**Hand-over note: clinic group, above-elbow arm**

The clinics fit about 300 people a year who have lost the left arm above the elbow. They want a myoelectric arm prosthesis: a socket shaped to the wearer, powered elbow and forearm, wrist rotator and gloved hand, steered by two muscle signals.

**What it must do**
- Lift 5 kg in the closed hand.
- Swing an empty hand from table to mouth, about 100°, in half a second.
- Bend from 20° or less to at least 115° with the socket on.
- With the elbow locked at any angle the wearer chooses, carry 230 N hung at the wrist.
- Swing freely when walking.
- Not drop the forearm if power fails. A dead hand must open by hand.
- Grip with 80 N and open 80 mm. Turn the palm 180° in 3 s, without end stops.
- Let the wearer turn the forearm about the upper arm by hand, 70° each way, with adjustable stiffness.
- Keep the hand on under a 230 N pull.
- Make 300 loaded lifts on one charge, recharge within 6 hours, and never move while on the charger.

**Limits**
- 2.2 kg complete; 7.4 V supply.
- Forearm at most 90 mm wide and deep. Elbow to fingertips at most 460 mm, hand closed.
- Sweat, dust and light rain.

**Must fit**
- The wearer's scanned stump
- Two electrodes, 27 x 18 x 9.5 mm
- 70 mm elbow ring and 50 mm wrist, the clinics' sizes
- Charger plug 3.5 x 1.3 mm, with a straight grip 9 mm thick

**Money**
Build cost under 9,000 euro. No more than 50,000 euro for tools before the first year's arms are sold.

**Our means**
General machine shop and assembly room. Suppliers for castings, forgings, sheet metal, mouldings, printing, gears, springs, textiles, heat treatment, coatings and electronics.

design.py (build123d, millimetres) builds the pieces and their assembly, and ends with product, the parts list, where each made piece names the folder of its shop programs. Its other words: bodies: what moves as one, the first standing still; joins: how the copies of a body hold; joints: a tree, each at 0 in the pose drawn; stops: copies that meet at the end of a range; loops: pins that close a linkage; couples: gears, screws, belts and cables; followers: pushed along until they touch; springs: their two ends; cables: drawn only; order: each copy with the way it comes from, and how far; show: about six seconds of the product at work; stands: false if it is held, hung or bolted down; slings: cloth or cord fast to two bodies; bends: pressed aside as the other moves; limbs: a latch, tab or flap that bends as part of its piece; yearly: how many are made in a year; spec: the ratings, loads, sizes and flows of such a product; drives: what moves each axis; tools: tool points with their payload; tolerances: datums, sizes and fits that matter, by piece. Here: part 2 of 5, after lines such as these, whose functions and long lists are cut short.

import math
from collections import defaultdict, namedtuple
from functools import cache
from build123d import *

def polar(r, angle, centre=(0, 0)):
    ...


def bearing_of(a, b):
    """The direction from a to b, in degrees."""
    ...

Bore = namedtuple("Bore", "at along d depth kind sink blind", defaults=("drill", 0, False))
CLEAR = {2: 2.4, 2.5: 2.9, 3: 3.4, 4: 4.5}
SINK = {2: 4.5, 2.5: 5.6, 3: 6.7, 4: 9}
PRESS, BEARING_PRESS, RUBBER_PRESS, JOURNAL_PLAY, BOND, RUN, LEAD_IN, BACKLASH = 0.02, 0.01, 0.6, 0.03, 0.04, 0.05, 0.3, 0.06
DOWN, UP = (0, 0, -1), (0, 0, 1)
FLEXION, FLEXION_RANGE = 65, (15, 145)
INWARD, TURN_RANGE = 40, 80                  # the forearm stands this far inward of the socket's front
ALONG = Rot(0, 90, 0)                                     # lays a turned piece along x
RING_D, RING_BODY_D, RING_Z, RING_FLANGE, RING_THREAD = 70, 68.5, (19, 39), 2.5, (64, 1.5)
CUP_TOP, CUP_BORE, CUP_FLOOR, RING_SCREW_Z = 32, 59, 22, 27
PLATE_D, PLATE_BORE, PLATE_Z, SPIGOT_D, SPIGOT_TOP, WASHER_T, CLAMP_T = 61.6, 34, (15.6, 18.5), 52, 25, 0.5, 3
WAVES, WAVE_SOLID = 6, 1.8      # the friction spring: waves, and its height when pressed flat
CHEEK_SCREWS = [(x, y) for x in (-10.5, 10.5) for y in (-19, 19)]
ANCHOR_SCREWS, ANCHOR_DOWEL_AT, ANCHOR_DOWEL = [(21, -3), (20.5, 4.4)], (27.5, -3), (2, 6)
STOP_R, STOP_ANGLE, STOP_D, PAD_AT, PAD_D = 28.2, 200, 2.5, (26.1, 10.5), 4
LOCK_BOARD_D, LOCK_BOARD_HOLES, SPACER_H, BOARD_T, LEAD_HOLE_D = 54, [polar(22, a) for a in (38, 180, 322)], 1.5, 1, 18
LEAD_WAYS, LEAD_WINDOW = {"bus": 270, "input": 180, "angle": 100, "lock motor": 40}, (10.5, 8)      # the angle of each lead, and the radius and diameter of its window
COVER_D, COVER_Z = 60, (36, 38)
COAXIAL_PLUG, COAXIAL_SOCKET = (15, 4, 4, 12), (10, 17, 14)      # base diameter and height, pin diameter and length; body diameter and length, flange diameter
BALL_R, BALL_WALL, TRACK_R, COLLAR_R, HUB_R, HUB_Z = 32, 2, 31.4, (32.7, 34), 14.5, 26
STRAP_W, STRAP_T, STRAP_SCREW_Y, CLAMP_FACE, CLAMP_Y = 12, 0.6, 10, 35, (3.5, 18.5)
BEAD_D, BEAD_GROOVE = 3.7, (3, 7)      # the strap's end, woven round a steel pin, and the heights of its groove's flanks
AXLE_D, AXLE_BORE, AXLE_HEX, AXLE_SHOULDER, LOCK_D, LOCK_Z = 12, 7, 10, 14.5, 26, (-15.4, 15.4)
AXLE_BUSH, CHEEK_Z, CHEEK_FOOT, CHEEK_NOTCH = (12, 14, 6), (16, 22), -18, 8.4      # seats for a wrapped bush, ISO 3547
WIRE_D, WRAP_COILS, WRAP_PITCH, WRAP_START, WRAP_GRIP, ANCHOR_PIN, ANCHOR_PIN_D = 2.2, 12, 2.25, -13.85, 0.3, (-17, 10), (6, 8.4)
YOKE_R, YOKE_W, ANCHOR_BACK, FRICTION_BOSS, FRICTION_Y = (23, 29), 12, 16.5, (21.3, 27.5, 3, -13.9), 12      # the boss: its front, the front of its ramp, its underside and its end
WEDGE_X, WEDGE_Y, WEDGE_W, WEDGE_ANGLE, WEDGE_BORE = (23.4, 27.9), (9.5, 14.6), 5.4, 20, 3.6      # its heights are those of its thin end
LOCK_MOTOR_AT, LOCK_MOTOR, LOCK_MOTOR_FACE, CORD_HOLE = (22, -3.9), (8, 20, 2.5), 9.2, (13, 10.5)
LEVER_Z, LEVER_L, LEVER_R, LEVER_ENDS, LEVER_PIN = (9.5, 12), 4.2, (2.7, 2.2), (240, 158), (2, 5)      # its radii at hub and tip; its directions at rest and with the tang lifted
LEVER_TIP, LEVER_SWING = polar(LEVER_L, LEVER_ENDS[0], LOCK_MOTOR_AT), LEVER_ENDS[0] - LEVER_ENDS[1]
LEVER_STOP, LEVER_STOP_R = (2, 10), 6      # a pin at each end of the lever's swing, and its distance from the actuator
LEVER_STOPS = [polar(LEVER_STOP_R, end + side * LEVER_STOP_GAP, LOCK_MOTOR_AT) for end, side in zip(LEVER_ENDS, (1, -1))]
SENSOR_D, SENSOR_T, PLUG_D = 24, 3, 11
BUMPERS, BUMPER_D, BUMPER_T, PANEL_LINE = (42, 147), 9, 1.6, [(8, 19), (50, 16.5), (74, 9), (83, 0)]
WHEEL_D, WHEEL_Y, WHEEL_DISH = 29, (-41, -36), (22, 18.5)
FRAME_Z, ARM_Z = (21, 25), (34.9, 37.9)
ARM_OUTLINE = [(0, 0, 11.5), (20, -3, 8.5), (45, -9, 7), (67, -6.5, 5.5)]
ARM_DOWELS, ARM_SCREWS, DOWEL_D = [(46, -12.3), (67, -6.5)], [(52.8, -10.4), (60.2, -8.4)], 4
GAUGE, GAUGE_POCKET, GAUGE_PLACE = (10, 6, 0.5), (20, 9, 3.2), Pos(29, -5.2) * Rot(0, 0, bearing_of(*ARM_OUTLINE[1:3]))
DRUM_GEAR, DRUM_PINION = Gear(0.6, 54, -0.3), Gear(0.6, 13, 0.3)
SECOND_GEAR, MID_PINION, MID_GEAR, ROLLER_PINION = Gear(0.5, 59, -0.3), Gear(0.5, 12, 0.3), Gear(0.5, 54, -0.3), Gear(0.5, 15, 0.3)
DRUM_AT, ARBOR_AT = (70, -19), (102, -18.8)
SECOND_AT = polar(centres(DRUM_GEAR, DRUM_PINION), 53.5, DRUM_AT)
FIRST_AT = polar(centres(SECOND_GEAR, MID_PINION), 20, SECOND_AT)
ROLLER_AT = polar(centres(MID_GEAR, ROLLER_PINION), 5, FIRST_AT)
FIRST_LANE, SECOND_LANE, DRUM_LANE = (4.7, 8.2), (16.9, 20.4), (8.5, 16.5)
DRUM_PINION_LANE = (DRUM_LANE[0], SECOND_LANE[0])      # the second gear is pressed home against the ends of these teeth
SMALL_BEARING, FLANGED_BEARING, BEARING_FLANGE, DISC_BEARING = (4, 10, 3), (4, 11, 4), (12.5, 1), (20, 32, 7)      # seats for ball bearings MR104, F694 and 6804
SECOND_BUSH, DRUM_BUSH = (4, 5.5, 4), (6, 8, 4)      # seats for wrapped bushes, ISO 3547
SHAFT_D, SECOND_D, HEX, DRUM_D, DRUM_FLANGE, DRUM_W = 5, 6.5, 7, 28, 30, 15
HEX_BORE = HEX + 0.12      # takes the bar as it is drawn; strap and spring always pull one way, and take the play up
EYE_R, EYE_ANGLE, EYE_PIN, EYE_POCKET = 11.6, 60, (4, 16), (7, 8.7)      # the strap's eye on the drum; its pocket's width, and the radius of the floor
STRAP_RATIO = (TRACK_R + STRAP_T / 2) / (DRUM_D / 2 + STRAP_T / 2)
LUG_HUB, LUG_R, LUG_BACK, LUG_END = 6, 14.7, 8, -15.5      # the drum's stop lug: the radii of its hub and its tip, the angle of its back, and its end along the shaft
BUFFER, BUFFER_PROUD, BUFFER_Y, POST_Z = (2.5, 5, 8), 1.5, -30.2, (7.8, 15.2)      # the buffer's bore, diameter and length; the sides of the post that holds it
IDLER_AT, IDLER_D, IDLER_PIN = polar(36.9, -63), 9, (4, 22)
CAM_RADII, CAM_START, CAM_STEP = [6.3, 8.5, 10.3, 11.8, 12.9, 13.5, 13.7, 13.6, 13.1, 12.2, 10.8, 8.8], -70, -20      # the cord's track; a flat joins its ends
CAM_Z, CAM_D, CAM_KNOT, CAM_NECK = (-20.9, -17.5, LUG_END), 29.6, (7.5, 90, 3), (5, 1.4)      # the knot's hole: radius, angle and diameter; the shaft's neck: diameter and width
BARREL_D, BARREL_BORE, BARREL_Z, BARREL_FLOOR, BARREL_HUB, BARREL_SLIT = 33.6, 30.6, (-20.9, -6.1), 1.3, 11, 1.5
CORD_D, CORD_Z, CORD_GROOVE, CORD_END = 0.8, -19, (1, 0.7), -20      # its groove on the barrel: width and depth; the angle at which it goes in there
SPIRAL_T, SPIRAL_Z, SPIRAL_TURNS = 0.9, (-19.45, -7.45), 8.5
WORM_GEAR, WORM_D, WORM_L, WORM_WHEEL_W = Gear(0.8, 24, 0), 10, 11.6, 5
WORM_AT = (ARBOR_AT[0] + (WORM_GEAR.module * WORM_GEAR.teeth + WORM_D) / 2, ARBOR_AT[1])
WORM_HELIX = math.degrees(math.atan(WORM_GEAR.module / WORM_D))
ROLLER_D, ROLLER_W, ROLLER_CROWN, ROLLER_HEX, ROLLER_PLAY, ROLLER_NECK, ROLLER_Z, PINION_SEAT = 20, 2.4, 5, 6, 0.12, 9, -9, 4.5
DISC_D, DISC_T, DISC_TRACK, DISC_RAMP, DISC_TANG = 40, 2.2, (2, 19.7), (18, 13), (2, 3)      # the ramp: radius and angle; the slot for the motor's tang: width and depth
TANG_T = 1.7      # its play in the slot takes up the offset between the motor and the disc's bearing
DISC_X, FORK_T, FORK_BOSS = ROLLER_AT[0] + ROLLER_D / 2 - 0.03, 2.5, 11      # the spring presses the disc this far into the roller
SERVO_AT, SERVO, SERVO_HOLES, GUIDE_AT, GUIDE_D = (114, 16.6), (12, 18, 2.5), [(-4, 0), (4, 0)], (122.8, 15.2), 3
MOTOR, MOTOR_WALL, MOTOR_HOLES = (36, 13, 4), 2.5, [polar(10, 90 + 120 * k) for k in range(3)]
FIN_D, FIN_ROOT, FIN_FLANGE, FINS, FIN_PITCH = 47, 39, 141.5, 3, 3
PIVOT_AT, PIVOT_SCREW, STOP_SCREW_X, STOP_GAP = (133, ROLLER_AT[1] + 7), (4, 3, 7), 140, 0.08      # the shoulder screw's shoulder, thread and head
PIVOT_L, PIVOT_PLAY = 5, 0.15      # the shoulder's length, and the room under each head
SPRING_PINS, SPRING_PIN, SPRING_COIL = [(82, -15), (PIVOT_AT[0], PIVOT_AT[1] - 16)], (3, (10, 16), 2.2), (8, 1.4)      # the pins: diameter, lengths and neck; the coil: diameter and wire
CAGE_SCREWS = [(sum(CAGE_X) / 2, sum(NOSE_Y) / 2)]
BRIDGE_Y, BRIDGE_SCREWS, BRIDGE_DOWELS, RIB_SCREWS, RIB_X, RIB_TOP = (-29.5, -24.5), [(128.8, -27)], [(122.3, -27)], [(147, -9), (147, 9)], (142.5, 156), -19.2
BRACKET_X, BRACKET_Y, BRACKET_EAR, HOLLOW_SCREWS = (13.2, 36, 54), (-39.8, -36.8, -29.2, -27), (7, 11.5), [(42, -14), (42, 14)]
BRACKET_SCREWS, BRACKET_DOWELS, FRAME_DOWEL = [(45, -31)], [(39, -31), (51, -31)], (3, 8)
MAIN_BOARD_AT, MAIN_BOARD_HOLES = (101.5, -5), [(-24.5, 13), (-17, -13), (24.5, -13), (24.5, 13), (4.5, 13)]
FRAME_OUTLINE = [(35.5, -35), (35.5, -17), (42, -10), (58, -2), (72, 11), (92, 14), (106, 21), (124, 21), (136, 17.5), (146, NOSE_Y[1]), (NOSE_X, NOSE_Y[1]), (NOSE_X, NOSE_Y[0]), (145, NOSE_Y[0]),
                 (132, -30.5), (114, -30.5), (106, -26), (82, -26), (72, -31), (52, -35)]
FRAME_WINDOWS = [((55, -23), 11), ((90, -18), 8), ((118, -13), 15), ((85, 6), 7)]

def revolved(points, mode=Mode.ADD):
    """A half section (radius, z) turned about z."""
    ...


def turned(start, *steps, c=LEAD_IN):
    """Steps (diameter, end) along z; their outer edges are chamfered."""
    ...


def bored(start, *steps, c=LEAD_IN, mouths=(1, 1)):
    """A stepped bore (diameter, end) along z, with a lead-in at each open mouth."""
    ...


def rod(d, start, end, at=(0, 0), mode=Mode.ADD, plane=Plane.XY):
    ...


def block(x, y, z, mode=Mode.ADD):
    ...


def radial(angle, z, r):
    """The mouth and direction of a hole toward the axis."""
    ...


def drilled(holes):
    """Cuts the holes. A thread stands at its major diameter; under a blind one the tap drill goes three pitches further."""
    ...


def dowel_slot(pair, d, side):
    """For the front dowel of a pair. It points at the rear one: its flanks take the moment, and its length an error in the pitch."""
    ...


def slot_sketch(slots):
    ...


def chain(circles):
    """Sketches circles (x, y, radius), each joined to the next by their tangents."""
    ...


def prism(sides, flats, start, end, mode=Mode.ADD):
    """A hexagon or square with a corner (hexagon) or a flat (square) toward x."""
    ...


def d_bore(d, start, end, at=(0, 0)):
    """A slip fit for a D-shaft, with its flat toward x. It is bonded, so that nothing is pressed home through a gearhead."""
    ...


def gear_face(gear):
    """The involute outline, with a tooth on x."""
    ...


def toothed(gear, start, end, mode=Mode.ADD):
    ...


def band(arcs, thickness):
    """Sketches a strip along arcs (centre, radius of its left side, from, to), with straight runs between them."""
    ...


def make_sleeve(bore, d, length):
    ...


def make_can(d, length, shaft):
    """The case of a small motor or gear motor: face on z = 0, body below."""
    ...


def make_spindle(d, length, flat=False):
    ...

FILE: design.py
INPUT_Z = COVER_Z[0] - 1


def make_connector_cover():
    """Carries the electrodes' plug on the axis, so that no lead is wound up when the elbow is screwed in or turned."""
    with BuildPart() as p:
        turned(COVER_Z[0], (COVER_D - 0.3, COVER_Z[1]))
        bored(COVER_Z[0], (COAXIAL_PLUG[0] + 0.2, COVER_Z[1]))
    return p.part


# ---- Turntable ----------------------------------------------------------------------------------------------------------
STOP_AT, STOP_DEPTH, STOP_SLOT = polar(STOP_R, STOP_ANGLE), 1.8, (STOP_ANGLE + INWARD - TURN_RANGE, STOP_ANGLE + INWARD + TURN_RANGE)
RING_DOG = (3, 5, 1.5)      # the set screw's thread, length and dog
THREAD_RING_HOLES = [Bore(*radial(180 + INWARD, RING_SCREW_Z, RING_THREAD[0] / 2), 2.1, (RING_THREAD[0] - CUP_BORE) / 2 + 0.1, sink=3.2)]


def make_thread_ring():
    with BuildPart() as p:
        turned(RING_Z[0], (RING_THREAD[0], CUP_TOP), c=0.9)
        bored(RING_Z[0], (SPIGOT_D, CUP_FLOOR), (CUP_BORE, CUP_TOP))
        with BuildSketch(Plane.XY.offset(RING_Z[0])):
            SlotArc(Edge.make_circle(STOP_R, start_angle=STOP_SLOT[0], end_angle=STOP_SLOT[1]), STOP_D + 0.2)
        extrude(amount=STOP_DEPTH, mode=Mode.SUBTRACT)
        drilled(THREAD_RING_HOLES)
    return p.part


def make_friction_washer(lower):
    with BuildPart() as p:
        add(make_sleeve(SPIGOT_D + 0.2, RING_THREAD[0] - 1 if lower else CUP_BORE - 0.5, WASHER_T))
        if lower:
            rod(STOP_D + 0.2, 0, WASHER_T, STOP_AT, Mode.SUBTRACT)
            rod(PAD_D + 0.6, 0, WASHER_T, PAD_AT, Mode.SUBTRACT)
    return p.part


def make_lower_washer():
    return make_friction_washer(True)


def make_upper_washer():
    return make_friction_washer(False)


WAVE_Z = CUP_FLOOR + 2 * WASHER_T


def make_wave_spring():
    """Its 400 N on the two washers hold 4.5 N m however they wear."""
    high = SPIGOT_TOP - WAVE_Z + 0.2
    rise = lambda angle: (high - WAVE_SOLID) * (1 + math.cos(math.radians(WAVES * angle))) / 2 - 0.1
    edges = [Edge.make_spline([(*polar(d / 2, a), z + rise(a)) for a in range(0, 360, 5)], periodic=True, parameters=list(range(73)))
             for d, z in ((SPIGOT_D + 0.4, 0), (CUP_BORE - 0.8, 0), (CUP_BORE - 0.8, WAVE_SOLID), (SPIGOT_D + 0.4, WAVE_SOLID))]
    return Solid(Shell([Face.make_surface_from_curves(edges[k - 1], edges[k]) for k in range(4)])).fix()


TOP_PLATE_HOLES = [*(Bore((*at, SPIGOT_TOP), DOWN, CLEAR[4], SPIGOT_TOP - PLATE_Z[0]) for at in CHEEK_SCREWS),
                   *(Bore((*at, SPIGOT_TOP), DOWN, CLEAR[3], SPIGOT_TOP - PLATE_Z[0]) for at in ANCHOR_SCREWS),
                   *(Bore((*at, PLATE_Z[0]), UP, d, PLATE_Z[1] - PLATE_Z[0], "ream") for at, d in ((STOP_AT, STOP_D - PRESS), (PAD_AT, PAD_D), (ANCHOR_DOWEL_AT, ANCHOR_DOWEL[0])))]


def make_top_plate():
    with BuildPart() as p:
        turned(PLATE_Z[0], (PLATE_D, PLATE_Z[1]), (SPIGOT_D - 2 * RUN, SPIGOT_TOP))
        bored(PLATE_Z[0], (PLATE_BORE, SPIGOT_TOP))
        drilled(TOP_PLATE_HOLES)
    return p.part


CLAMP_DISC_HOLES = [*(Bore((*at, CLAMP_T), DOWN, CLEAR[4], CLAMP_T, sink=SINK[4]) for at in CHEEK_SCREWS),
                    *(Bore((*at, CLAMP_T), DOWN, CLEAR[3], CLAMP_T, sink=SINK[3]) for at in ANCHOR_SCREWS),
                    *(Bore((*at, CLAMP_T), DOWN, 2, CLAMP_T, "tap") for at in LOCK_BOARD_HOLES),
                    *(Bore((*polar(LEAD_WINDOW[0], a), CLAMP_T), DOWN, LEAD_WINDOW[1], CLAMP_T) for a in LEAD_WAYS.values())]


def make_clamp_disc():
    with BuildPart() as p:
        turned(0, (CUP_BORE - 0.6, CLAMP_T))
        bored(0, (COAXIAL_SOCKET[0] + 0.1, CLAMP_T))
        drilled(CLAMP_DISC_HOLES)
    return p.part


FRICTION_D, FRICTION_THREAD, FRICTION_COLLAR, FRICTION_HEAD, SLOT_DEPTH = 3, (ANCHOR_BACK + 0.5, 24), 5, (6, 31.5, 34.5), 1.2
WEDGE_HOLES = [Bore((WEDGE_X[0], FRICTION_Y, 0), (1, 0, 0), WEDGE_BORE, WEDGE_X[1] - WEDGE_X[0])]


def on_ramp(x):
    """A point on the anchor block's ramp, which the wedge climbs."""
    return x, WEDGE_Y[0] - (x - WEDGE_X[0]) * math.tan(math.radians(WEDGE_ANGLE))


def make_friction_screw():
    """Its collar pushes the wedge up its ramp. It is only pulled, with 750 N and 150 MPa at the full setting."""
    (d, under, top), collar, r = FRICTION_HEAD, FRICTION_COLLAR / 2, FRICTION_D / 2
    with BuildPart() as p:
        revolved([(0, FRICTION_THREAD[0]), (r - 0.3, FRICTION_THREAD[0]), (r, FRICTION_THREAD[0] + 0.3), (r, WEDGE_X[1]), (collar, WEDGE_X[1]), (collar, under),
                  (d / 2, under), (d / 2, top - 1.2), (d / 2 - 1.2, top), (0, top)])
        block((-4, 4), (-0.5, 0.5), (top - SLOT_DEPTH, top), Mode.SUBTRACT)
    return p.part


def make_friction_wedge():
    """Lifts the pad against the thread ring and presses the wave spring flat: 1.2 kN there hold 18 N m, and go past the screw into the ramp, at 55 MPa.
    It is too steep to stick, and rises 0.2 round the screw."""
    with BuildPart() as p:
        with BuildSketch():
            Polygon(*map(on_ramp, WEDGE_X), *((x, WEDGE_Y[1]) for x in WEDGE_X[::-1]), align=None)
        extrude(amount=WEDGE_W / 2, both=True)
        drilled(WEDGE_HOLES)
    return p.part


def make_friction_pad():
    with BuildPart() as p:
        turned(0, (PAD_D - RUN, RING_Z[0] - WEDGE_Y[1]), c=0.2)
    return p.part


def make_lock_board():
    with BuildPart() as p:
        rod(LOCK_BOARD_D, 0, BOARD_T)
        rod(LEAD_HOLE_D, 0, BOARD_T, mode=Mode.SUBTRACT)
        drilled([Bore((*at, 0), UP, 2.2, BOARD_T) for at in LOCK_BOARD_HOLES])
    return p.part


# ---- Ball and lock ------------------------------------------------------------------------------------------------------
CHEEK_T, CHEEK_MID = CHEEK_Z[1] - CHEEK_Z[0], sum(CHEEK_Z) / 2
CHEEK_EDGE_HOLES = [*(Bore((x, PLATE_Z[0], CHEEK_T / 2), (0, -1, 0), 4, 8.8, "tap", blind=True) for x, y in CHEEK_SCREWS[::2]), Bore((0, CHEEK_FOOT, CHEEK_T / 2), (0, 1, 0), 2.5, 5, "tap", blind=True)]


def cheek_face_holes(side):
    return [Bore((side * ANCHOR_PIN[0], ANCHOR_PIN[1], CHEEK_T), DOWN, ANCHOR_PIN_D[0], CHEEK_T, "ream")]


def make_cheek(side):
    """Seen from its inner face, which is up. A lead is laid in the notch before the top plate shuts it."""
    outline = [(14, PLATE_Z[0]), (-21.5, PLATE_Z[0]), (-21.5, 4), (-12, -10), (-4, CHEEK_FOOT), (4, CHEEK_FOOT), (14, -7)]
    with BuildPart() as p:
        with BuildSketch() as sketch:
            Polygon([(side * x, y) for x, y in outline[::side]], align=None)
            fillet(sketch.vertices(), 1.5)
            with Locations((0, PLATE_Z[0])):
                Circle(CHEEK_NOTCH / 2, mode=Mode.SUBTRACT)
        extrude(amount=CHEEK_T)
        bored(0, (AXLE_BUSH[1], CHEEK_T), mouths=(0, 1))
        drilled(cheek_face_holes(side) + CHEEK_EDGE_HOLES)
    return p.part


def make_outer_cheek():
    return make_cheek(1)


def make_inner_cheek():
    return make_cheek(-1)


AXLE_JOURNAL, AXLE_SEAT = AXLE_D - JOURNAL_PLAY, CHEEK_Z[0] - 0.1


def make_axle():
    """The lock's drum is its middle; a hexagon on each end drives a side arm, with 680 MPa on its flats at 68 N m."""
    end = ARM_Z[1]
    with BuildPart() as p:
        turned(-end, (AXLE_JOURNAL, -AXLE_SEAT), (AXLE_SHOULDER, LOCK_Z[0]), (LOCK_D, LOCK_Z[1]), (AXLE_SHOULDER, AXLE_SEAT), (AXLE_JOURNAL, end))
        bored(-end, (AXLE_BORE, end))
        with BuildSketch(Plane.XY.offset(-end), Plane.XY.offset(ARM_Z[0])):
            Circle(AXLE_D)
            RegularPolygon(AXLE_HEX / 2, 6, major_radius=False, mode=Mode.SUBTRACT)
        extrude(amount=end - ARM_Z[0], mode=Mode.SUBTRACT)
    return p.part


# 12.3 turns, wound 0.3 mm under the drum's size, start from 0.18 N m and hold 87 N m even when greased to a friction of 0.08; the lock is rated 68 N m.
# 13 N under the tang's knee take that preload off the drum, and 10 degrees of lift free all turns.
WRAP_R, TANG_R, TANG_L, TANG_BEND, TANG_HEAD = (LOCK_D + WIRE_D) / 2 + 0.02, 3.3, 6, 110, (3.2, 0.8)
WRAP_FIRST = bearing_of((0, 0), ANCHOR_PIN) - math.degrees(math.acos(WRAP_R / math.hypot(*ANCHOR_PIN)))
WRAP_TURNS, TAIL_L = WRAP_COILS + WRAP_FIRST / 360, math.sqrt(math.hypot(*ANCHOR_PIN) ** 2 - WRAP_R ** 2) + ANCHOR_PIN_D[1] / 2
TAIL_WAY, TAIL_HEAD, TAIL_SPARE = (*polar(1, WRAP_FIRST + 90), 0), (1.5 * WIRE_D, 1.2), 3      # a button head, as hard wire takes it cold for prestressing
TAIL_PLANE = Plane((*polar(WRAP_R, WRAP_FIRST), WRAP_START), x_dir=UP, z_dir=TAIL_WAY)
TANG_Z, WIRE_LIMIT = WRAP_START + WRAP_PITCH * WRAP_TURNS, WIRE_D + 0.025      # the turns lie close, and clear each other at the wire's upper limit (EN 10270-1)
TANG_ROOT = polar(TANG_R, 180 + TANG_BEND, (WRAP_R + TANG_R, 0))


def make_wrap_spring(upset=True):
    """Its tail is upset behind the anchor pin. It grips the drum when the forearm tries to sink; lifting its tang frees it."""
    step, tail_l = WRAP_TURNS / (WRAP_COILS + 1), TAIL_L + (TAIL_HEAD[1] if upset else TAIL_SPARE)
    knee = Edge.make_three_point_arc(*[(*polar(TANG_R, 180 + a, (WRAP_R + TANG_R, 0)), TANG_Z) for a in (0, TANG_BEND / 2, TANG_BEND)])
    section = lambda angle, z: Face(Wire.make_circle(WIRE_LIMIT / 2, Plane((*polar(WRAP_R, angle), z), x_dir=UP, z_dir=(*polar(1, angle - 90), 0))))
    coil = Solid.sweep(section(0, 0), Wire([Edge.make_helix(WRAP_PITCH, WRAP_PITCH * step, WRAP_R, lefthand=True)]), is_frenet=True)
    runs = [Solid.extrude(section(WRAP_FIRST, WRAP_START), TAIL_PLANE.z_dir * tail_l),
            *(Pos(0, 0, WRAP_START + WRAP_PITCH * step * k) * Rot(0, 0, WRAP_FIRST - 360 * step * k) * coil for k in range(WRAP_COILS + 1)),
            Solid.sweep(section(0, TANG_Z), Wire([knee, Edge.make_line(knee @ 1, knee @ 1 + (knee % 1) * TANG_L)]))]
    tips = [max(run.faces().filter_by(GeomType.PLANE), key=lambda f: math.hypot(f.center().X, f.center().Y)) for run in (runs[0], runs[-1])]
    (head, high), cone = TAIL_HEAD, (TAIL_HEAD[0] - WIRE_D) / 2
    with BuildPart() as p:
        add(Solid(Shell([*tips, *(f for run in runs for f in run.faces().filter_by(GeomType.PLANE, reverse=True))])).fix())
        rod(TANG_HEAD[0], TANG_L - TANG_HEAD[1], TANG_L, plane=Plane(knee @ 1, x_dir=UP, z_dir=knee % 1))
        if upset:
            add(Solid.make_cone(WIRE_D / 2 - 0.1, head / 2, cone + 0.1, TAIL_PLANE.offset(TAIL_L - cone - 0.1)))
            rod(head, TAIL_L, TAIL_L + high, plane=TAIL_PLANE)
    return p.part


ANCHOR_PIN_HOLES = [Bore((*polar(ANCHOR_PIN_D[1] / 2, WRAP_FIRST + 90), WRAP_START), (*polar(-1, WRAP_FIRST + 90), 0), WIRE_D + 0.1, ANCHOR_PIN_D[1], sink=TAIL_HEAD[0])]


def make_anchor_pin():
    end = ANCHOR_PIN_D[0] + BEARING_PRESS
    with BuildPart() as p:
        turned(-CHEEK_Z[1], (end, -CHEEK_Z[0]), (ANCHOR_PIN_D[1], CHEEK_Z[0]), (end, CHEEK_Z[1]))
        drilled(ANCHOR_PIN_HOLES)
    return p.part


CLAMP_SEAT, BEAD_AT, YOKE_NOSE = TRACK_R + STRAP_T, (TRACK_R + STRAP_T - BEAD_D / 2 - RUN, BEAD_GROOVE[0] + BEAD_D / 2), -4
GROOVE_FLOOR = BEAD_AT[0] - BEAD_D / 2 - RUN
ANCHOR_SIDE_HOLES = [*(Bore((x, PLATE_Z[0], -y), (0, -1, 0), 3, 8.4, "tap", blind=True) for x, y in ANCHOR_SCREWS),
                     Bore((ANCHOR_DOWEL_AT[0], PLATE_Z[0], -ANCHOR_DOWEL_AT[1]), (0, -1, 0), ANCHOR_DOWEL[0] - PRESS, 3.3, "ream", blind=True),
                     Bore((CLAMP_SEAT, STRAP_SCREW_Y, 0), (-1, 0, 0), 3, 6, "tap", blind=True),
                     Bore((FRICTION_BOSS[0] + 1, FRICTION_Y, -PAD_AT[1]), (-1, 0, 0), FRICTION_D, FRICTION_BOSS[0] + 1 - ANCHOR_BACK, "tap"),
                     *(Bore((*at, YOKE_W / 2), DOWN, LEVER_STOP[0] - PRESS, YOKE_W / 2 + LEVER_STOP[1] - LEVER_Z[1] + 0.2, "ream", blind=True) for at in LEVER_STOPS)]
ANCHOR_FACE_HOLES = [Bore((*LOCK_MOTOR_AT, -YOKE_W / 2), UP, LOCK_MOTOR[0] + RUN, YOKE_W, "ream")]


def make_anchor_block():
    """An arch under the whole of the strap's track, with both feet on the top plate. It carries the strap's end, the friction screw with its wedge, and the lock's actuator with its stops."""
    (inner, outer), top, (front, ramp, under, end) = YOKE_R, PLATE_Z[0], FRICTION_BOSS
    with BuildPart() as p:
        with BuildSketch(Plane.XY.offset(-YOKE_W / 2)) as sketch:
            with BuildLine():
                outside = CenterArc((0, 0), outer, 180, 180 + math.degrees(math.asin(YOKE_NOSE / outer)))
                inside = CenterArc((0, 0), inner, 180, 180 - math.degrees(math.acos(ANCHOR_BACK / inner)))
                Polyline(outside @ 1, (TRACK_R, 0), (TRACK_R, BEAD_AT[1]), (CLAMP_SEAT, BEAD_GROOVE[1]), (CLAMP_SEAT, top), (ANCHOR_BACK, top), inside @ 1)
                Polyline(inside @ 0, (-inner, top), (-outer, top), outside @ 0)
            make_face()
            fillet(sketch.vertices().filter_by(lambda v: v.Y < -1), 3.2)
        extrude(amount=YOKE_W, dir=UP)
        with BuildSketch() as sketch:
            Polygon((ANCHOR_BACK, under), (ramp, under), on_ramp(ramp), on_ramp(front), (front, top), (ANCHOR_BACK, top), align=None)
            fillet(sketch.vertices().sort_by_distance((*on_ramp(front), 0))[0], 1.6)
        extrude(amount=end)
        block((GROOVE_FLOOR, CLAMP_FACE), BEAD_GROOVE, (-YOKE_W, YOKE_W), Mode.SUBTRACT)
        drilled(ANCHOR_SIDE_HOLES + ANCHOR_FACE_HOLES)
    return p.part


LEVER_T = LEVER_Z[1] - LEVER_Z[0]
LEVER_HOLES = [Bore((*LEVER_TIP, 0), UP, LEVER_PIN[0] - PRESS, LEVER_T, "ream")]

def make_release_lever():
    """A crank between two stop pins. On the lower one it stands clear of the tang, which follows the drum down as the loaded turns stretch.
    The upper one keeps it 36 degrees short of dead centre, and the actuator stalls on it with 30 N;
    when the current fails, the spring turns the crank back with 45 mN m against the gearhead's 15, and locks."""
    with BuildPart() as p:
        with BuildSketch():
            chain([(*LOCK_MOTOR_AT, LEVER_R[0]), (*LEVER_TIP, LEVER_R[1])])
        extrude(amount=LEVER_T)
        d_bore(LOCK_MOTOR[2], 0, LEVER_T, LOCK_MOTOR_AT)
        drilled(LEVER_HOLES)
    return p.part


def make_angle_sensor(case):
    return make_sleeve(18.1, SENSOR_D, SENSOR_T) if case else make_sleeve(AXLE_D + PRESS, 18, SENSOR_T - 0.5)


def hub_openings():
    rod(2 * HUB_R + 0.6, -40, 40, mode=Mode.SUBTRACT, plane=Plane.XZ)


def make_ball_collar():
    """The ball's upper half."""
    top, inside = RING_Z[0] - 0.3, PLATE_D / 2 + 0.2
    with BuildPart() as p:
        with BuildSketch(Plane.XZ):
            with BuildLine():
                Spline((COLLAR_R[0], 0), (COLLAR_R[1], 11), tangents=[(0.25, 1), (0, 1)])
                Polyline((COLLAR_R[1], 11), (COLLAR_R[1], top), (inside + 0.9, top), (inside + 0.9, PLATE_Z[1] - 0.2), (inside, PLATE_Z[1] - 0.2), (inside, 0), (COLLAR_R[0], 0))
            make_face()
        revolve(axis=Axis.Z)
        hub_openings()
        block((25, 40), (-STRAP_W / 2 - 0.3, STRAP_W / 2 + 0.3), (0, PLATE_Z[0] + 0.2), Mode.SUBTRACT)
        block((CLAMP_SEAT, 40), (-STRAP_W / 2 - 0.3, STRAP_W / 2 + 0.3), (0, top), Mode.SUBTRACT)
        with BuildSketch(Plane.YZ.offset(25)):
            SlotCenterPoint((PAD_AT[1], top), (PAD_AT[1], FRICTION_Y), FRICTION_HEAD[0] + 0.6)
        extrude(amount=15, mode=Mode.SUBTRACT)
        rod(3, 25, 40, (-CORD_HOLE[1], CORD_HOLE[0]), Mode.SUBTRACT, Plane.YZ)
        rod(PLUG_D, -40, -25, (0, STRAP_SCREW_Y), Mode.SUBTRACT, Plane.YZ)
    return p.part


BOWL_SEAT = CHEEK_FOOT - 2


def make_ball_bowl():
    """The ball's lower half. Under the strap's track it lies on the anchor block, and is only squeezed."""
    with BuildPart() as p:
        add(Solid.make_sphere(BALL_R, angle2=0) & Solid.make_cylinder(TRACK_R, 80, Plane.XZ.offset(-40)))
        rod(PLATE_D, 0, 2)
        add(Solid.make_sphere(BALL_R - BALL_WALL - 0.2), mode=Mode.SUBTRACT)
        add(Solid.make_sphere(BALL_R - 1, angle2=0).cut(Solid.make_cylinder(YOKE_R[1] + RUN, 80, Plane.XZ.offset(-40))) & Solid.make_box(80, 18, 80, Plane((-40, -9, -40))))
        block((25, 40), (-YOKE_W / 2 - 0.3, YOKE_W / 2 + 0.3), (YOKE_NOSE - 1, 3), Mode.SUBTRACT)
        for y in (-CHEEK_MID, CHEEK_MID):
            add(Solid.make_cylinder(4.2, 12, Plane((0, y, CHEEK_FOOT - 12))) & Solid.make_sphere(BALL_R - 1))
            drilled([Bore((0, y, CHEEK_FOOT), DOWN, CLEAR[2.5], 3), Bore((0, y, BOWL_SEAT), DOWN, 5.2, 12)])
        hub_openings()
    return p.part


def make_service_plug():
    with BuildPart() as p:
        rod(PLUG_D + RUBBER_PRESS, PLATE_D / 2 + 0.4, COLLAR_R[1] + 0.6)
        chamfer(p.edges().sort_by(Axis.Z)[-1], 0.5)
        block((-0.7, 0.7), (-7, 7), (COLLAR_R[1] - 0.5, 40), Mode.SUBTRACT)
    return p.part


CLAMP_T_STRAP = CLAMP_FACE - CLAMP_SEAT
STRAP_CLAMP_HOLES = [Bore((0, STRAP_SCREW_Y, CLAMP_T_STRAP), DOWN, CLEAR[3], CLAMP_T_STRAP, sink=SINK[3])]


def make_strap_clamp():
    """Shuts the strap's bead into its groove; the groove's flank takes the pull."""
    with BuildPart() as p:
        with BuildSketch():
            with Locations((0, sum(CLAMP_Y) / 2)):
                RectangleRounded(STRAP_W + 0.2, CLAMP_Y[1] - CLAMP_Y[0], 1)
        extrude(amount=CLAMP_T_STRAP)
        drilled(STRAP_CLAMP_HOLES)
    return p.part


# The strap: from the clamp round the ball, back over the idler and round the drum to a pin. It pulls 690 N at 22 N m.
FRONT = 90 - FLEXION
LEAVES_BALL = bearing_of((0, 0), IDLER_AT) + math.degrees(math.acos((TRACK_R + STRAP_T + IDLER_D / 2) / math.hypot(*IDLER_AT)))
MEETS_DRUM = bearing_of(IDLER_AT, DRUM_AT) - 90 - math.degrees(math.asin((DRUM_D - IDLER_D) / 2 / math.dist(IDLER_AT, DRUM_AT)))
EYE_AT = polar(EYE_R, EYE_ANGLE, DRUM_AT)


def make_strap():
    with BuildPart() as p:
        with BuildSketch():
            band([(polar(BEAD_AT[1], FRONT + 90), CLAMP_SEAT, FRONT + 0.5, FRONT), ((0, 0), CLAMP_SEAT, FRONT, LEAVES_BALL),
                  (IDLER_AT, IDLER_D / 2, LEAVES_BALL + 180, MEETS_DRUM + 360), (DRUM_AT, DRUM_D / 2, MEETS_DRUM, EYE_ANGLE)], STRAP_T)
            with Locations(polar(BEAD_AT[0], FRONT, polar(BEAD_AT[1], FRONT + 90))):
                Circle(BEAD_D / 2)
            with Locations(EYE_AT):
                Circle(EYE_PIN[0] / 2 + STRAP_T)
                Circle(EYE_PIN[0] / 2, mode=Mode.SUBTRACT)
        extrude(amount=STRAP_W / 2, both=True)
    return p.part


# ---- Frame --------------------------------------------------------------------------------------------------------------
ARM_T, FRAME_T = ARM_Z[1] - ARM_Z[0], FRAME_Z[1] - FRAME_Z[0]


def arm_holes(side):
    return [*(Bore((x, side * y, ARM_T), DOWN, DOWEL_D, ARM_T, "ream") for x, y in ARM_DOWELS[:1]), *(Bore((x, side * y, ARM_T), DOWN, CLEAR[3], ARM_T, sink=SINK[3]) for x, y in ARM_SCREWS)]


def arm_slots(side):
    return [dowel_slot(ARM_DOWELS, DOWEL_D, side)]


def make_side_arm(side):
    """Seen from its outer face, which is up. The inner arm has a pocket for the strain gauge."""
    with BuildPart() as p:
        with BuildSketch():
            chain([(x, side * y, r) for x, y, r in ARM_OUTLINE])
        extrude(amount=ARM_T)
        prism(6, AXLE_HEX + RUN, 0, ARM_T, Mode.SUBTRACT)
        drilled(arm_holes(side))
        extrude(slot_sketch(arm_slots(side)), amount=ARM_T, mode=Mode.SUBTRACT)
        if side > 0:
            with BuildSketch(Plane(GAUGE_PLACE)):
                RectangleRounded(*GAUGE_POCKET)
            extrude(amount=GAUGE[2], mode=Mode.SUBTRACT)
    return p.part


def make_inner_side_arm():
    return make_side_arm(1)


def make_outer_side_arm():
    return make_side_arm(-1)


ARM_BLOCK_T = ARM_Z[0] - FRAME_Z[1]
ARM_BLOCK_HOLES = [*(Bore((*at, ARM_BLOCK_T), DOWN, DOWEL_D - PRESS, ARM_BLOCK_T, "ream") for at in ARM_DOWELS), *(Bore((*at, ARM_BLOCK_T), DOWN, CLEAR[3], ARM_BLOCK_T) for at in ARM_SCREWS)]


@cache
def make_arm_block():
    """Both dowels are pressed into it: at the least, 0.012 tight and at a friction of 0.15, it holds each with 1.5 kN."""
    with BuildPart() as p:
        with BuildSketch():
            chain([(*at, 3.7) for at in ARM_DOWELS])
        extrude(amount=ARM_BLOCK_T)
        drilled(ARM_BLOCK_HOLES)
    return p.part


MAIN_BOARD_SCREWS = [(MAIN_BOARD_AT[0] + x, MAIN_BOARD_AT[1] + y) for x, y in MAIN_BOARD_HOLES]
SERVO_SCREWS = [(SERVO_AT[0] + x, SERVO_AT[1] + y) for x, y in SERVO_HOLES]


def frame_holes(side):
    through = lambda places, d, kind="drill": [Bore((x, side * y, FRAME_T), DOWN, d, FRAME_T, kind) for x, y in places]
    sunk = lambda places, d: [Bore((x, side * y, 0), UP, CLEAR[d], FRAME_T, sink=SINK[d]) for x, y in places]
    holes = through(ARM_DOWELS[:1], DOWEL_D, "ream") + through(ARM_SCREWS, 3, "tap") + through([ARBOR_AT], SHAFT_D, "ream") + through([GUIDE_AT], GUIDE_D + JOURNAL_PLAY, "ream")
    holes += [Bore((x, side * y, FRAME_T), DOWN, bush[1], FRAME_T, "ream", bush[1] + 2 * LEAD_IN) for (x, y), bush in ((SECOND_AT, SECOND_BUSH), (DRUM_AT, DRUM_BUSH))]
    holes += through([ROLLER_AT], FLANGED_BEARING[1] - BEARING_PRESS, "ream") + through([PIVOT_AT], PIVOT_SCREW[0] + JOURNAL_PLAY, "ream") + through(CAGE_SCREWS, 2.5, "tap")
    holes += through(BRIDGE_DOWELS + BRACKET_DOWELS[:1], FRAME_DOWEL[0], "ream") + sunk(BRIDGE_SCREWS + BRACKET_SCREWS, 2.5)
    if side < 0:
        return holes + through(MAIN_BOARD_SCREWS, 2, "tap") + sunk(SERVO_SCREWS, 2)
    return holes + through(SPRING_PINS[:1], SPRING_PIN[0]) + through(SPRING_PINS[1:], SPRING_PIN[0] + 1) + through([EYE_AT], EYE_PIN[0] + 1)


def frame_slots(side):
    return [*arm_slots(side), dowel_slot(BRACKET_DOWELS, FRAME_DOWEL[0], side)]


def make_frame_plate(side):
    """Seen from its inner face, which is up. Its nose carries the shell, and with it the hand: 220 N and 80 MPa at the lock's 68 N m."""
    with BuildPart() as p:
        with BuildSketch() as sketch:
            Polygon([(x, side * y) for x, y in FRAME_OUTLINE[::-side]], align=None)
            fillet(sketch.vertices(), 3.5)
        extrude(amount=FRAME_T)
        for (x, y), d in FRAME_WINDOWS:
            rod(d, 0, FRAME_T, (x, side * y), Mode.SUBTRACT)
        with Locations((FIRST_AT[0], side * FIRST_AT[1])):
            bored(0, (SMALL_BEARING[1] - 2, FRAME_T - SMALL_BEARING[2]), (SMALL_BEARING[1] - BEARING_PRESS, FRAME_T), mouths=(0, 1))
        rod(BEARING_FLANGE[0] + 0.2, FRAME_T - BEARING_FLANGE[1], FRAME_T, (ROLLER_AT[0], side * ROLLER_AT[1]), Mode.SUBTRACT)
        drilled(frame_holes(side))
        extrude(slot_sketch(frame_slots(side)), amount=FRAME_T, mode=Mode.SUBTRACT)
    return p.part


def make_outer_frame_plate():
    return make_frame_plate(1)


def make_inner_frame_plate():
    return make_frame_plate(-1)


def edge_holes(screws, dowels):
    """For the screws and dowels that come through both frame plates; the dowels take the shear."""
    sizes = ((screws, 2.5, 5, "tap"), (dowels, FRAME_DOWEL[0] - PRESS, FRAME_DOWEL[1] - FRAME_T + 0.2, "ream"))
    return [Bore((x, side * FRAME_Z[0], y), (0, -side, 0), *size, blind=True) for places, *size in sizes for x, y in places for side in (-1, 1)]


BRACKET_FACE_HOLES = [Bore((BUMPERS[0], 0, BRACKET_Y[1]), DOWN, 3, BRACKET_Y[1] - BRACKET_Y[0], "tap"), *(Bore((*at, BRACKET_Y[3]), DOWN, CLEAR[2], BRACKET_Y[3] - BRACKET_Y[1]) for at in HOLLOW_SCREWS)]
POST_X = DRUM_AT[0] - LUG_HUB - BUFFER_PROUD
BRACKET_SIDE_HOLES = [*edge_holes(BRACKET_SCREWS, BRACKET_DOWELS), Bore((IDLER_AT[0], BRACKET_EAR[1], IDLER_AT[1]), (0, -1, 0), IDLER_PIN[0] - PRESS, 2 * BRACKET_EAR[1], "ream"),
                      Bore((POST_X, sum(POST_Z) / 2, BUFFER_Y), (-1, 0, 0), BUFFER[1] - RUBBER_PRESS, BUFFER[2] - BUFFER_PROUD, blind=True)]


def make_idler_bracket():
    """A post on its outer side holds the buffer of the extension stop."""
    (nose, rear, front), (floor, low, ear_top, top), (slot, ear), wide = BRACKET_X, BRACKET_Y, BRACKET_EAR, FRAME_Z[0]
    with BuildPart() as p:
        with BuildSketch(Plane.XY.offset(low)) as sketch:
            Polygon((nose, slot), (front, slot), (front, wide), (rear, wide), (rear, ear), (nose, ear), align=None)
            fillet(sketch.vertices().filter_by(lambda v: (v.X, v.Y) == (rear, ear)), 3.5)
            mirror(about=Plane.XZ)
            Polygon((front, slot), (front + 3, POST_Z[0]), (POST_X, POST_Z[0]), (POST_X, POST_Z[1]), (front, POST_Z[1]), align=None)
            fillet(sketch.vertices().sort_by_distance((front, POST_Z[1], 0))[0], 3.2)
        extrude(amount=top - low)
        block((0, rear), (-wide, wide), (ear_top, top), Mode.SUBTRACT)
        block((rear, 2 * BUMPERS[0] - rear), (-ear, ear), (floor, low))
        drilled(BRACKET_FACE_HOLES + BRACKET_SIDE_HOLES)
    return p.part


def make_idler():
    with BuildPart() as p:
        turned(0.2 - BRACKET_EAR[0], (IDLER_D, BRACKET_EAR[0] - 0.2))
        bored(0.2 - BRACKET_EAR[0], (IDLER_PIN[0] + RUN, BRACKET_EAR[0] - 0.2), c=0.2)
    return p.part


BRIDGE_T = BRIDGE_Y[1] - BRIDGE_Y[0]
BRIDGE_FACE_HOLES = [Bore((WORM_AT[0], 0, BRIDGE_Y[0]), UP, SHAFT_D, BRIDGE_T, "ream"), *(Bore((x, 0, BRIDGE_Y[0]), UP, 3, BRIDGE_T, "tap") for x in (BUMPERS[1], STOP_SCREW_X)),
                     *(Bore((*at, BRIDGE_Y[0]), UP, CLEAR[3], BRIDGE_T, sink=SINK[3]) for at in RIB_SCREWS)]
BRIDGE_SIDE_HOLES = edge_holes(BRIDGE_SCREWS, BRIDGE_DOWELS)


def make_front_bridge():
    half = [(WORM_AT[0] - 4.5, 5.5), (119.5, 5.5), (119.5, FRAME_Z[0]), (132, FRAME_Z[0]), (142, 14), (152, 14)]
    with BuildPart() as p:
        with BuildSketch(Plane.XY.offset(BRIDGE_Y[0])) as sketch:
            Polygon([(x, -y) for x, y in half] + half[::-1], align=None)
            fillet(sketch.vertices().filter_by(lambda v: v.X in (119.5, 142) and abs(v.Y) < 15), 3.2)
        extrude(amount=BRIDGE_T)
        drilled(BRIDGE_FACE_HOLES + BRIDGE_SIDE_HOLES)
    return p.part


# ---- Lift drive ---------------------------------------------------------------------------------------------------------
# Of the motor's 46 mN m the disc's bearing takes 6 and the roller's spin 3. On the 2 mm track that leaves 18.5 N, a traction of 0.08 in traction grease.
# Bushes, idler and teeth take a quarter: 22 N m at the elbow, and 2.3 more from the balance. 5 kg in the palm and the arm's own weight ask 21.
DRUM_SHOULDER, JOURNAL_END, DRUM_JOURNAL = FRAME_Z[1] - DRUM_BUSH[2] - 0.1, FRAME_Z[1] - 0.2, DRUM_BUSH[0] - JOURNAL_PLAY
FIRST_JOURNAL, SECOND_JOURNAL = (SMALL_BEARING[0], FRAME_Z[0]), (SECOND_BUSH[0] - JOURNAL_PLAY, FRAME_Z[0] - 0.1)


def hex_shaft(flats, hex_z, d, ends):
    """A length of hexagon bar with a journal turned on each end."""
    prism(6, flats, *hex_z)
    turned(ends[0], (d, ends[1]))


def make_drum_shaft():
    """The balance's cord passes its neck when the arm hangs; the rated lift bends the neck with 185 MPa."""
    d, wide = CAM_NECK
    with BuildPart() as p:
        hex_shaft(HEX, (-DRUM_SHOULDER, DRUM_SHOULDER), DRUM_JOURNAL, (-JOURNAL_END, JOURNAL_END))
        add(Pos(0, 0, CORD_Z - wide / 2) * make_sleeve(d, 2 * HEX, wide), mode=Mode.SUBTRACT)
    return p.part


DRUM_HOLES, DRUM_INSIDE = [Bore((EYE_R, 0, -DRUM_W / 2), UP, EYE_PIN[0] - PRESS, DRUM_W, "ream")], STRAP_W / 2 + 0.4


LUG_TURN = STRAP_RATIO * (FLEXION - FLEXION_RANGE[0]) - EYE_ANGLE      # from the lug's place at the stop to its place on the drum


def make_drum():
    """The strap's eye lies sunk in a pocket, on a pin through both flanges. The lug is the elbow's extension stop: at 15 degrees it meets the buffer, and 3 degrees on
    the idler bracket's post, so that the strap catches the forearm and the balance takes none of it. The controller allows no free swing while the gauge reads a load."""
    tip, back = (-LUG_HUB, -math.sqrt(LUG_R ** 2 - LUG_HUB ** 2)), polar(LUG_R, LUG_BACK - 90)
    with BuildPart() as p:
        turned(-DRUM_W / 2, (DRUM_FLANGE, -DRUM_INSIDE), (DRUM_D, DRUM_INSIDE), (DRUM_FLANGE, DRUM_W / 2), c=0.2)
        with BuildSketch(Plane.XY.offset(LUG_END).rotated((0, 0, LUG_TURN))):
            Circle(LUG_HUB)
            Polygon((-LUG_HUB, 0), tip, back, polar(LUG_HUB, LUG_BACK - 90 + math.degrees(math.acos(LUG_HUB / LUG_R))), align=None)
        extrude(amount=-DRUM_W / 2 - LUG_END)
        prism(6, HEX_BORE, LUG_END, DRUM_W / 2, Mode.SUBTRACT)
        with BuildSketch(Plane.YZ.offset(EYE_POCKET[1])):
            RectangleRounded(EYE_POCKET[0], 2 * DRUM_INSIDE, 1.5)
        extrude(amount=DRUM_D, mode=Mode.SUBTRACT)
        drilled(DRUM_HOLES)
    return p.part


def gear_windows(gear, lane):
    r = gear.module * gear.teeth / 2
    return [Bore((*polar(0.6 * r, 60 * k + 30), lane[1]), DOWN, round(0.36 * r), lane[1] - lane[0]) for k in range(6)]


def make_drum_gear():
    with BuildPart() as p:
        toothed(DRUM_GEAR, *DRUM_LANE)
        turned(DRUM_W / 2, (11, DRUM_LANE[1]), (9.6, DRUM_SHOULDER), c=0)
        prism(6, HEX_BORE, DRUM_W / 2, DRUM_SHOULDER, Mode.SUBTRACT)
        drilled(gear_windows(DRUM_GEAR, DRUM_LANE))
    return p.part


GEAR_LANE = (0, FIRST_LANE[1] - FIRST_LANE[0])


def make_wheel(gear, seat):
    with BuildPart() as p:
        toothed(gear, *GEAR_LANE)
        bored(0, (seat - PRESS, GEAR_LANE[1]))
        drilled(gear_windows(gear, GEAR_LANE))
    return p.part


def make_mid_gear():
    return make_wheel(MID_GEAR, SHAFT_D)


def make_second_gear():
    return make_wheel(SECOND_GEAR, SECOND_D)


def make_pinion_shaft(gear, lane, body, journal):
    d, shoulder = journal
    with BuildPart() as p:
        turned(-JOURNAL_END, (d, -shoulder), (body, shoulder), (d, JOURNAL_END), c=0.2)
        toothed(gear, *lane)
    return p.part


def make_second_shaft():
    """As thick as its pinion's root. At 22 N m the teeth's 610 N bend it with 200 MPa, 400 with the notch, of the 650 that it endures, and it slopes 0.002 under them."""
    return make_pinion_shaft(DRUM_PINION, DRUM_PINION_LANE, SECOND_D, SECOND_JOURNAL)


def make_first_shaft():
    return make_pinion_shaft(MID_PINION, SECOND_LANE, SHAFT_D, FIRST_JOURNAL)


def make_roller_shaft():
    """Hardened: in the strong gear the roller bends its step with 225 MPa, 450 with the notch, of the 650 that it endures."""
    with BuildPart() as p:
        prism(6, ROLLER_HEX, -FRAME_Z[0], FIRST_LANE[0])
        turned(-JOURNAL_END, (FLANGED_BEARING[0], JOURNAL_END), c=0.2)
        revolved([(0, 0), (PINION_SEAT / 2, 0), (PINION_SEAT / 2, FRAME_Z[0] - 0.7), (FLANGED_BEARING[0] / 2, FRAME_Z[0]), (0, FRAME_Z[0])])
    return p.part


def make_roller_pinion():
    with BuildPart() as p:
        turned(FIRST_LANE[0], (PINION_SEAT + 1.5, FRAME_Z[0]), c=0)
        toothed(ROLLER_PINION, *FIRST_LANE)
        bored(FIRST_LANE[0], (PINION_SEAT - PRESS, FRAME_Z[0]), mouths=(1, 0))
    return p.part


def crown(z):
    """The radius of the roller's tread."""
    return ROLLER_D / 2 - ROLLER_CROWN + math.sqrt(ROLLER_CROWN ** 2 - z ** 2)


def make_roller():
    """Slides on its hexagon: the nearer to the disc's middle, the stronger the drive. The crown keeps the contact to a 0.45 mm spot, at 2.3 GPa."""
    half, groove = ROLLER_W / 2, ROLLER_W / 2 + FORK_T + 2 * RUN
    with BuildPart() as p:
        with BuildSketch(Plane.XZ):
            with BuildLine():
                tread = ThreePointArc(*[(crown(z), z) for z in (-half, 0, half)])
                Polyline(tread @ 1, (0, half), (0, -half), tread @ 0)
            make_face()
        revolve(axis=Axis.Z)
        turned(0, (ROLLER_NECK, groove), (ROLLER_NECK + 2.6, groove + 1))
        prism(6, ROLLER_HEX + ROLLER_PLAY, -ROLLER_W, groove + 1, Mode.SUBTRACT)
    return p.part


FORK_HOLES = [Bore((*GUIDE_AT, 0), UP, GUIDE_D + RUN, FORK_BOSS, "ream"), Bore((*SERVO_AT, 0), UP, SERVO[2], FORK_T, "tap")]


def make_fork():
    """Shifting under 240 N takes 70 N, and climbing back up the disc's ramp 125."""
    (x, y), half, top = ROLLER_AT, ROLLER_NECK / 2 + 2.6, SERVO_AT[1] + 3
    with BuildPart() as p:
        with BuildSketch() as sketch:
            Polygon((x - half, y - 2), (x + half, y - 2), (x + half, GUIDE_AT[1]), (SERVO_AT[0] + 3, top), (x - half, top), align=None)
            fillet(sketch.vertices(), 1)
            with Locations((x, y - 5)):
                SlotCenterToCenter(10, ROLLER_NECK + 0.4, rotation=90, mode=Mode.SUBTRACT)
        extrude(amount=FORK_T)
        rod(GUIDE_D + 2.2, 0, FORK_BOSS, GUIDE_AT)
        drilled(FORK_HOLES)
    return p.part


def make_servo():
    with BuildPart() as p:
        add(make_can(*SERVO))
        drilled([Bore((*at, -SERVO[1]), UP, 2, 5) for at in SERVO_HOLES])
    return p.part


DISC_HUB = (DISC_T + 0.5, DISC_T + 0.5 + DISC_BEARING[2])
DISC_FACE = [(0, 0), (DISC_RAMP[0], 0), (DISC_D / 2, (DISC_D / 2 - DISC_RAMP[0]) * math.tan(math.radians(DISC_RAMP[1])))]
SEAT_X = [DISC_X + z for z in DISC_HUB]
MOTOR_X, FIN_END, FIN_FLAT = SEAT_X[1] + 0.5 + MOTOR_WALL, FIN_FLANGE + FINS * FIN_PITCH, FRAME_Z[1] + PIVOT_PLAY - PIVOT_L


def make_disc():
    """The face is on z = 0. Its own ball bearing takes the roller's 240 N and their moment; the motor only turns it, by a loose tang.
    On the ramp at the rim the roller runs clear of it, which uncouples the motor for the free swing."""
    with BuildPart() as p:
        revolved([*DISC_FACE, (DISC_D / 2, DISC_T), (0, DISC_T)])
        turned(DISC_T - 1, (DISC_BEARING[0] + 2.5, DISC_HUB[0]), (DISC_BEARING[0] + BEARING_PRESS, DISC_HUB[1]), c=0.2)
        with BuildSketch(Plane.XY.offset(DISC_HUB[1])):
            SlotOverall(MOTOR[2] + 3, DISC_TANG[0])
        extrude(amount=-DISC_TANG[1], mode=Mode.SUBTRACT)
    return p.part


def make_lift_motor():
    with BuildPart() as p:
        add(make_can(*MOTOR))
        drilled([Bore((x, -y, 0), DOWN, 2, 4.5) for x, y in MOTOR_HOLES])
    return p.part


def make_lift_rotor():
    tang, end = MOTOR_X - SEAT_X[1] - 0.3, MOTOR_X - SEAT_X[1] + DISC_TANG[1] - 0.4
    with BuildPart() as p:
        add(make_spindle(MOTOR[2], end))
        for side in (-1, 1):
            block((-3, 3), sorted((side * TANG_T / 2, side * 3)), (tang, end), Mode.SUBTRACT)
    return p.part


FIN_WALL_HOLES = [Bore((*at, MOTOR_X - MOTOR_WALL), UP, CLEAR[2], MOTOR_WALL, sink=SINK[2]) for at in MOTOR_HOLES]
FIN_SIDE_HOLES = [*(Bore((side * FIN_FLAT, PIVOT_AT[1] - ROLLER_AT[1], PIVOT_AT[0]), (-side, 0, 0), PIVOT_SCREW[1], 7.6, "tap") for side in (-1, 1)),
                  Bore((FIN_FLAT, SPRING_PINS[1][1] - ROLLER_AT[1], SPRING_PINS[1][0]), (-1, 0, 0), SPRING_PIN[0], 9.4)]


def make_finned_cover():
    """Cools the motor and carries the disc. It rocks on two shoulder screws, which tie the frame plates; the spring's 107 N at 16 mm press the disc on the roller with 240 N at 7."""
    fins = [step for k in range(1, FINS + 1) for step in ((FIN_ROOT, FIN_FLANGE + FIN_PITCH * k - 1), (FIN_D, FIN_FLANGE + FIN_PITCH * k))]
    with BuildPart() as p:
        turned(SEAT_X[0], (FIN_D, FIN_FLANGE), *fins, c=0)
        bored(SEAT_X[0], (DISC_BEARING[1] - BEARING_PRESS, SEAT_X[1]), (DISC_BEARING[1] - 3, MOTOR_X - MOTOR_WALL), (10, MOTOR_X), (MOTOR[0] + RUN, FIN_END))
        for x in ((-30, -FIN_FLAT), (FIN_FLAT, 30)):
            block(x, (-30, 30), (SEAT_X[0], FIN_END), Mode.SUBTRACT)
        drilled(FIN_WALL_HOLES + FIN_SIDE_HOLES)
    return p.part


@cache
def make_pivot_screw():
    """The shoulder stands on z = 0."""
    shoulder, d, head = PIVOT_SCREW
    with BuildPart() as p:
        turned(-4, (d, 0), (shoulder, PIVOT_L), (head, PIVOT_L + 3), c=0.15)
        prism(6, 2.5, PIVOT_L + 1, PIVOT_L + 3, Mode.SUBTRACT)
    return p.part


SPRING_Z = FRAME_Z[1] + SPRING_COIL[0] / 2 + 0.3


def make_spring_pin(length):
    """The middle of its neck is on z = 0."""
    d, neck, half = SPRING_PIN[0], SPRING_PIN[2], SPRING_COIL[1] / 2 + 0.1
    with BuildPart() as p:
        turned(half + 1 - length, (d, -half), (neck, half), (d, half + 1))
    return p.part


def make_motor_spring():
    (d, wire), span = SPRING_COIL, math.dist(*SPRING_PINS)
    eye = d / 2 - wire - SPRING_PIN[2] / 2
    with BuildPart() as p:
        add(Pos(eye + 2, 0, 0) * ALONG * make_sleeve(d - 2 * wire + 0.2, d, span - 2 * eye - 4))
        with Locations((eye, 0), (span - eye, 0)):
            Torus((d - wire) / 2, wire / 2)
    return p.part


# ---- Spring balance -----------------------------------------------------------------------------------------------------
CAM_TRACK, CAM_ANCHOR = [polar(r, CAM_START + CAM_STEP * k) for k, r in enumerate(CAM_RADII)], polar(*CAM_KNOT[:2])

CAM_HOLES = [Bore((*CAM_ANCHOR, CAM_Z[2]), DOWN, CAM_KNOT[2], CAM_Z[2] - CAM_Z[0]), Bore(*radial(CAM_KNOT[1], CORD_Z, CAM_RADII[-2] + 1), 1.2, CAM_RADII[-2] + 1 - CAM_KNOT[0]),
             Bore((*polar(EYE_R, EYE_ANGLE), CAM_Z[2]), DOWN, EYE_PIN[0] + 0.3, CAM_Z[2] - CAM_Z[1])]      # for the cord's knot, for the cord, and to reach the drum's pin


def make_cam_blank():
    with BuildPart() as p:
        with BuildSketch(Plane.XY.offset(CAM_Z[0])):
            with BuildLine():
                Spline(CAM_TRACK)
                Line(CAM_TRACK[-1], CAM_TRACK[0])
            make_face()
        extrude(amount=CAM_Z[1] - CAM_Z[0], dir=UP)
        rod(CAM_D, CAM_Z[1], CAM_Z[2])
    return p.part


def make_cam():
    """The cord's lever grows from 2.9 with the arm hanging to 13.5 with the forearm level. The balance then gives 0.65, 1.2, 1.7, 2 and 2.3 N m at 15, 30, 45, 60 and 90 degrees,
    where the forearm weighs 0.7, 1.4, 2, 2.4 and 2.8, and less than its weight beyond: it hangs and swings freely."""
    with BuildPart() as p:
        add(make_cam_blank())
        prism(6, HEX_BORE, CAM_Z[0], CAM_Z[2], Mode.SUBTRACT)
        drilled(CAM_HOLES)
    return p.part


def make_arbor():
    with BuildPart() as p:
        hex_shaft(HEX, (SPIRAL_Z[0], FRAME_Z[0] - 0.1), SHAFT_D - RUN, (-FRAME_Z[1], FRAME_Z[1]))
    return p.part


LID_T, SLIT_FLOOR = 1.2, BARREL_BORE / 2 - 0.2
BARREL_HOLES = [Bore(*radial(CORD_END, CORD_Z + 0.1, BARREL_D / 2), 1, 1.8)]      # the cord is knotted behind it


def make_barrel():
    """The spring's outer end hooks into the slit, which the cord's wrap never reaches."""
    wide, deep = CORD_GROOVE
    with BuildPart() as p:
        turned(BARREL_Z[0], (BARREL_D, CORD_Z - wide / 2), (BARREL_D - 2 * deep, CORD_Z + wide / 2), (BARREL_D, BARREL_Z[1]), c=0.1)
        bored(BARREL_Z[0], (SHAFT_D, BARREL_Z[0] + BARREL_FLOOR), (BARREL_BORE, BARREL_Z[1] - LID_T), (BARREL_BORE + 1, BARREL_Z[1]), c=0.2)
        block((SLIT_FLOOR, BARREL_D), (-BARREL_SLIT / 2, BARREL_SLIT / 2), BARREL_Z, Mode.SUBTRACT)
        drilled(BARREL_HOLES)
    return p.part


def make_barrel_lid():
    inner, outer, lead = BARREL_HUB / 2, (BARREL_BORE + 1 - BOND) / 2, 0.2
    with BuildPart() as p:
        revolved([(inner + lead, 0), (outer - lead, 0), (outer, lead), (outer, LID_T), (inner, LID_T), (inner, lead)])
    return p.part


def make_spiral_spring():
    """A hexagonal eye on the arbor, half turns of growing radius, and a tab in the barrel's slit.
    525 mm of strip, 286 N mm a radian: free at 7.7 turns, set to 8.65 and 1.7 N m with the arm hanging, solid at 9.2. That is 1050 MPa, and 470 at full flexion."""
    first, last = HEX / 2 / math.cos(math.pi / 6) + 0.35, BARREL_BORE / 2 - SPIRAL_T - 0.1
    halves, tip, side = round(2 * SPIRAL_TURNS), BARREL_D / 2 - 0.1, -BARREL_SLIT / 2
    step = (last - first) / halves
    arcs = [((step / 2 * (-1 if k % 2 else 1), 0), first + step * (k + 0.5), 180 * k + 180, 180 * k + 360) for k in range(halves)]
    with BuildPart() as p:
        with BuildSketch(Plane.XY.offset(SPIRAL_Z[0])):
            band(arcs, SPIRAL_T)
            RegularPolygon(first + SPIRAL_T * 0.8, 6)
            Polygon((last, side), (tip, side), (tip, side + SPIRAL_T), (last, side + SPIRAL_T), align=None)
            RegularPolygon(HEX_BORE / 2, 6, major_radius=False, mode=Mode.SUBTRACT)
        extrude(amount=SPIRAL_Z[1] - SPIRAL_Z[0], dir=UP)
    return p.part


def make_worm_wheel():
    twist = math.degrees(WORM_WHEEL_W * math.tan(math.radians(WORM_HELIX)) / (WORM_GEAR.module * WORM_GEAR.teeth / 2))
    with BuildPart() as p:
        add(Solid.extrude_linear_with_rotation(Pos(0, 0, -WORM_WHEEL_W / 2) * Rot(0, 0, -twist / 2) * gear_face(WORM_GEAR), (0, 0, 0), (0, 0, WORM_WHEEL_W), twist))
        turned(SPIRAL_Z[1] + 0.2, (BARREL_HUB - RUN, BARREL_Z[1] + 0.1), (BARREL_HUB + 2, 0), c=0.2)
        prism(6, HEX_BORE, SPIRAL_Z[1], WORM_WHEEL_W, Mode.SUBTRACT)
    return p.part


WORM_LEAD, WORM_END = math.pi * WORM_GEAR.module, WHEEL_Y[1] - 1 - WORM_AT[1]
WHEEL_PIN = (2, 8, WHEEL_Y[1] + 3)      # diameter, length and height of the handwheel's cross pin
WORM_HOLES = [Bore((0, -SHAFT_D / 2, WHEEL_PIN[2] - WORM_AT[1]), (0, 1, 0), WHEEL_PIN[0], SHAFT_D, "ream")]
WORM_GROOVE = [(WORM_D / 2 + k * WORM_GEAR.module, WORM_LEAD / 4 + BACKLASH + k * WORM_GEAR.module * math.tan(math.radians(20))) for k in (-1.25, 1.1)]
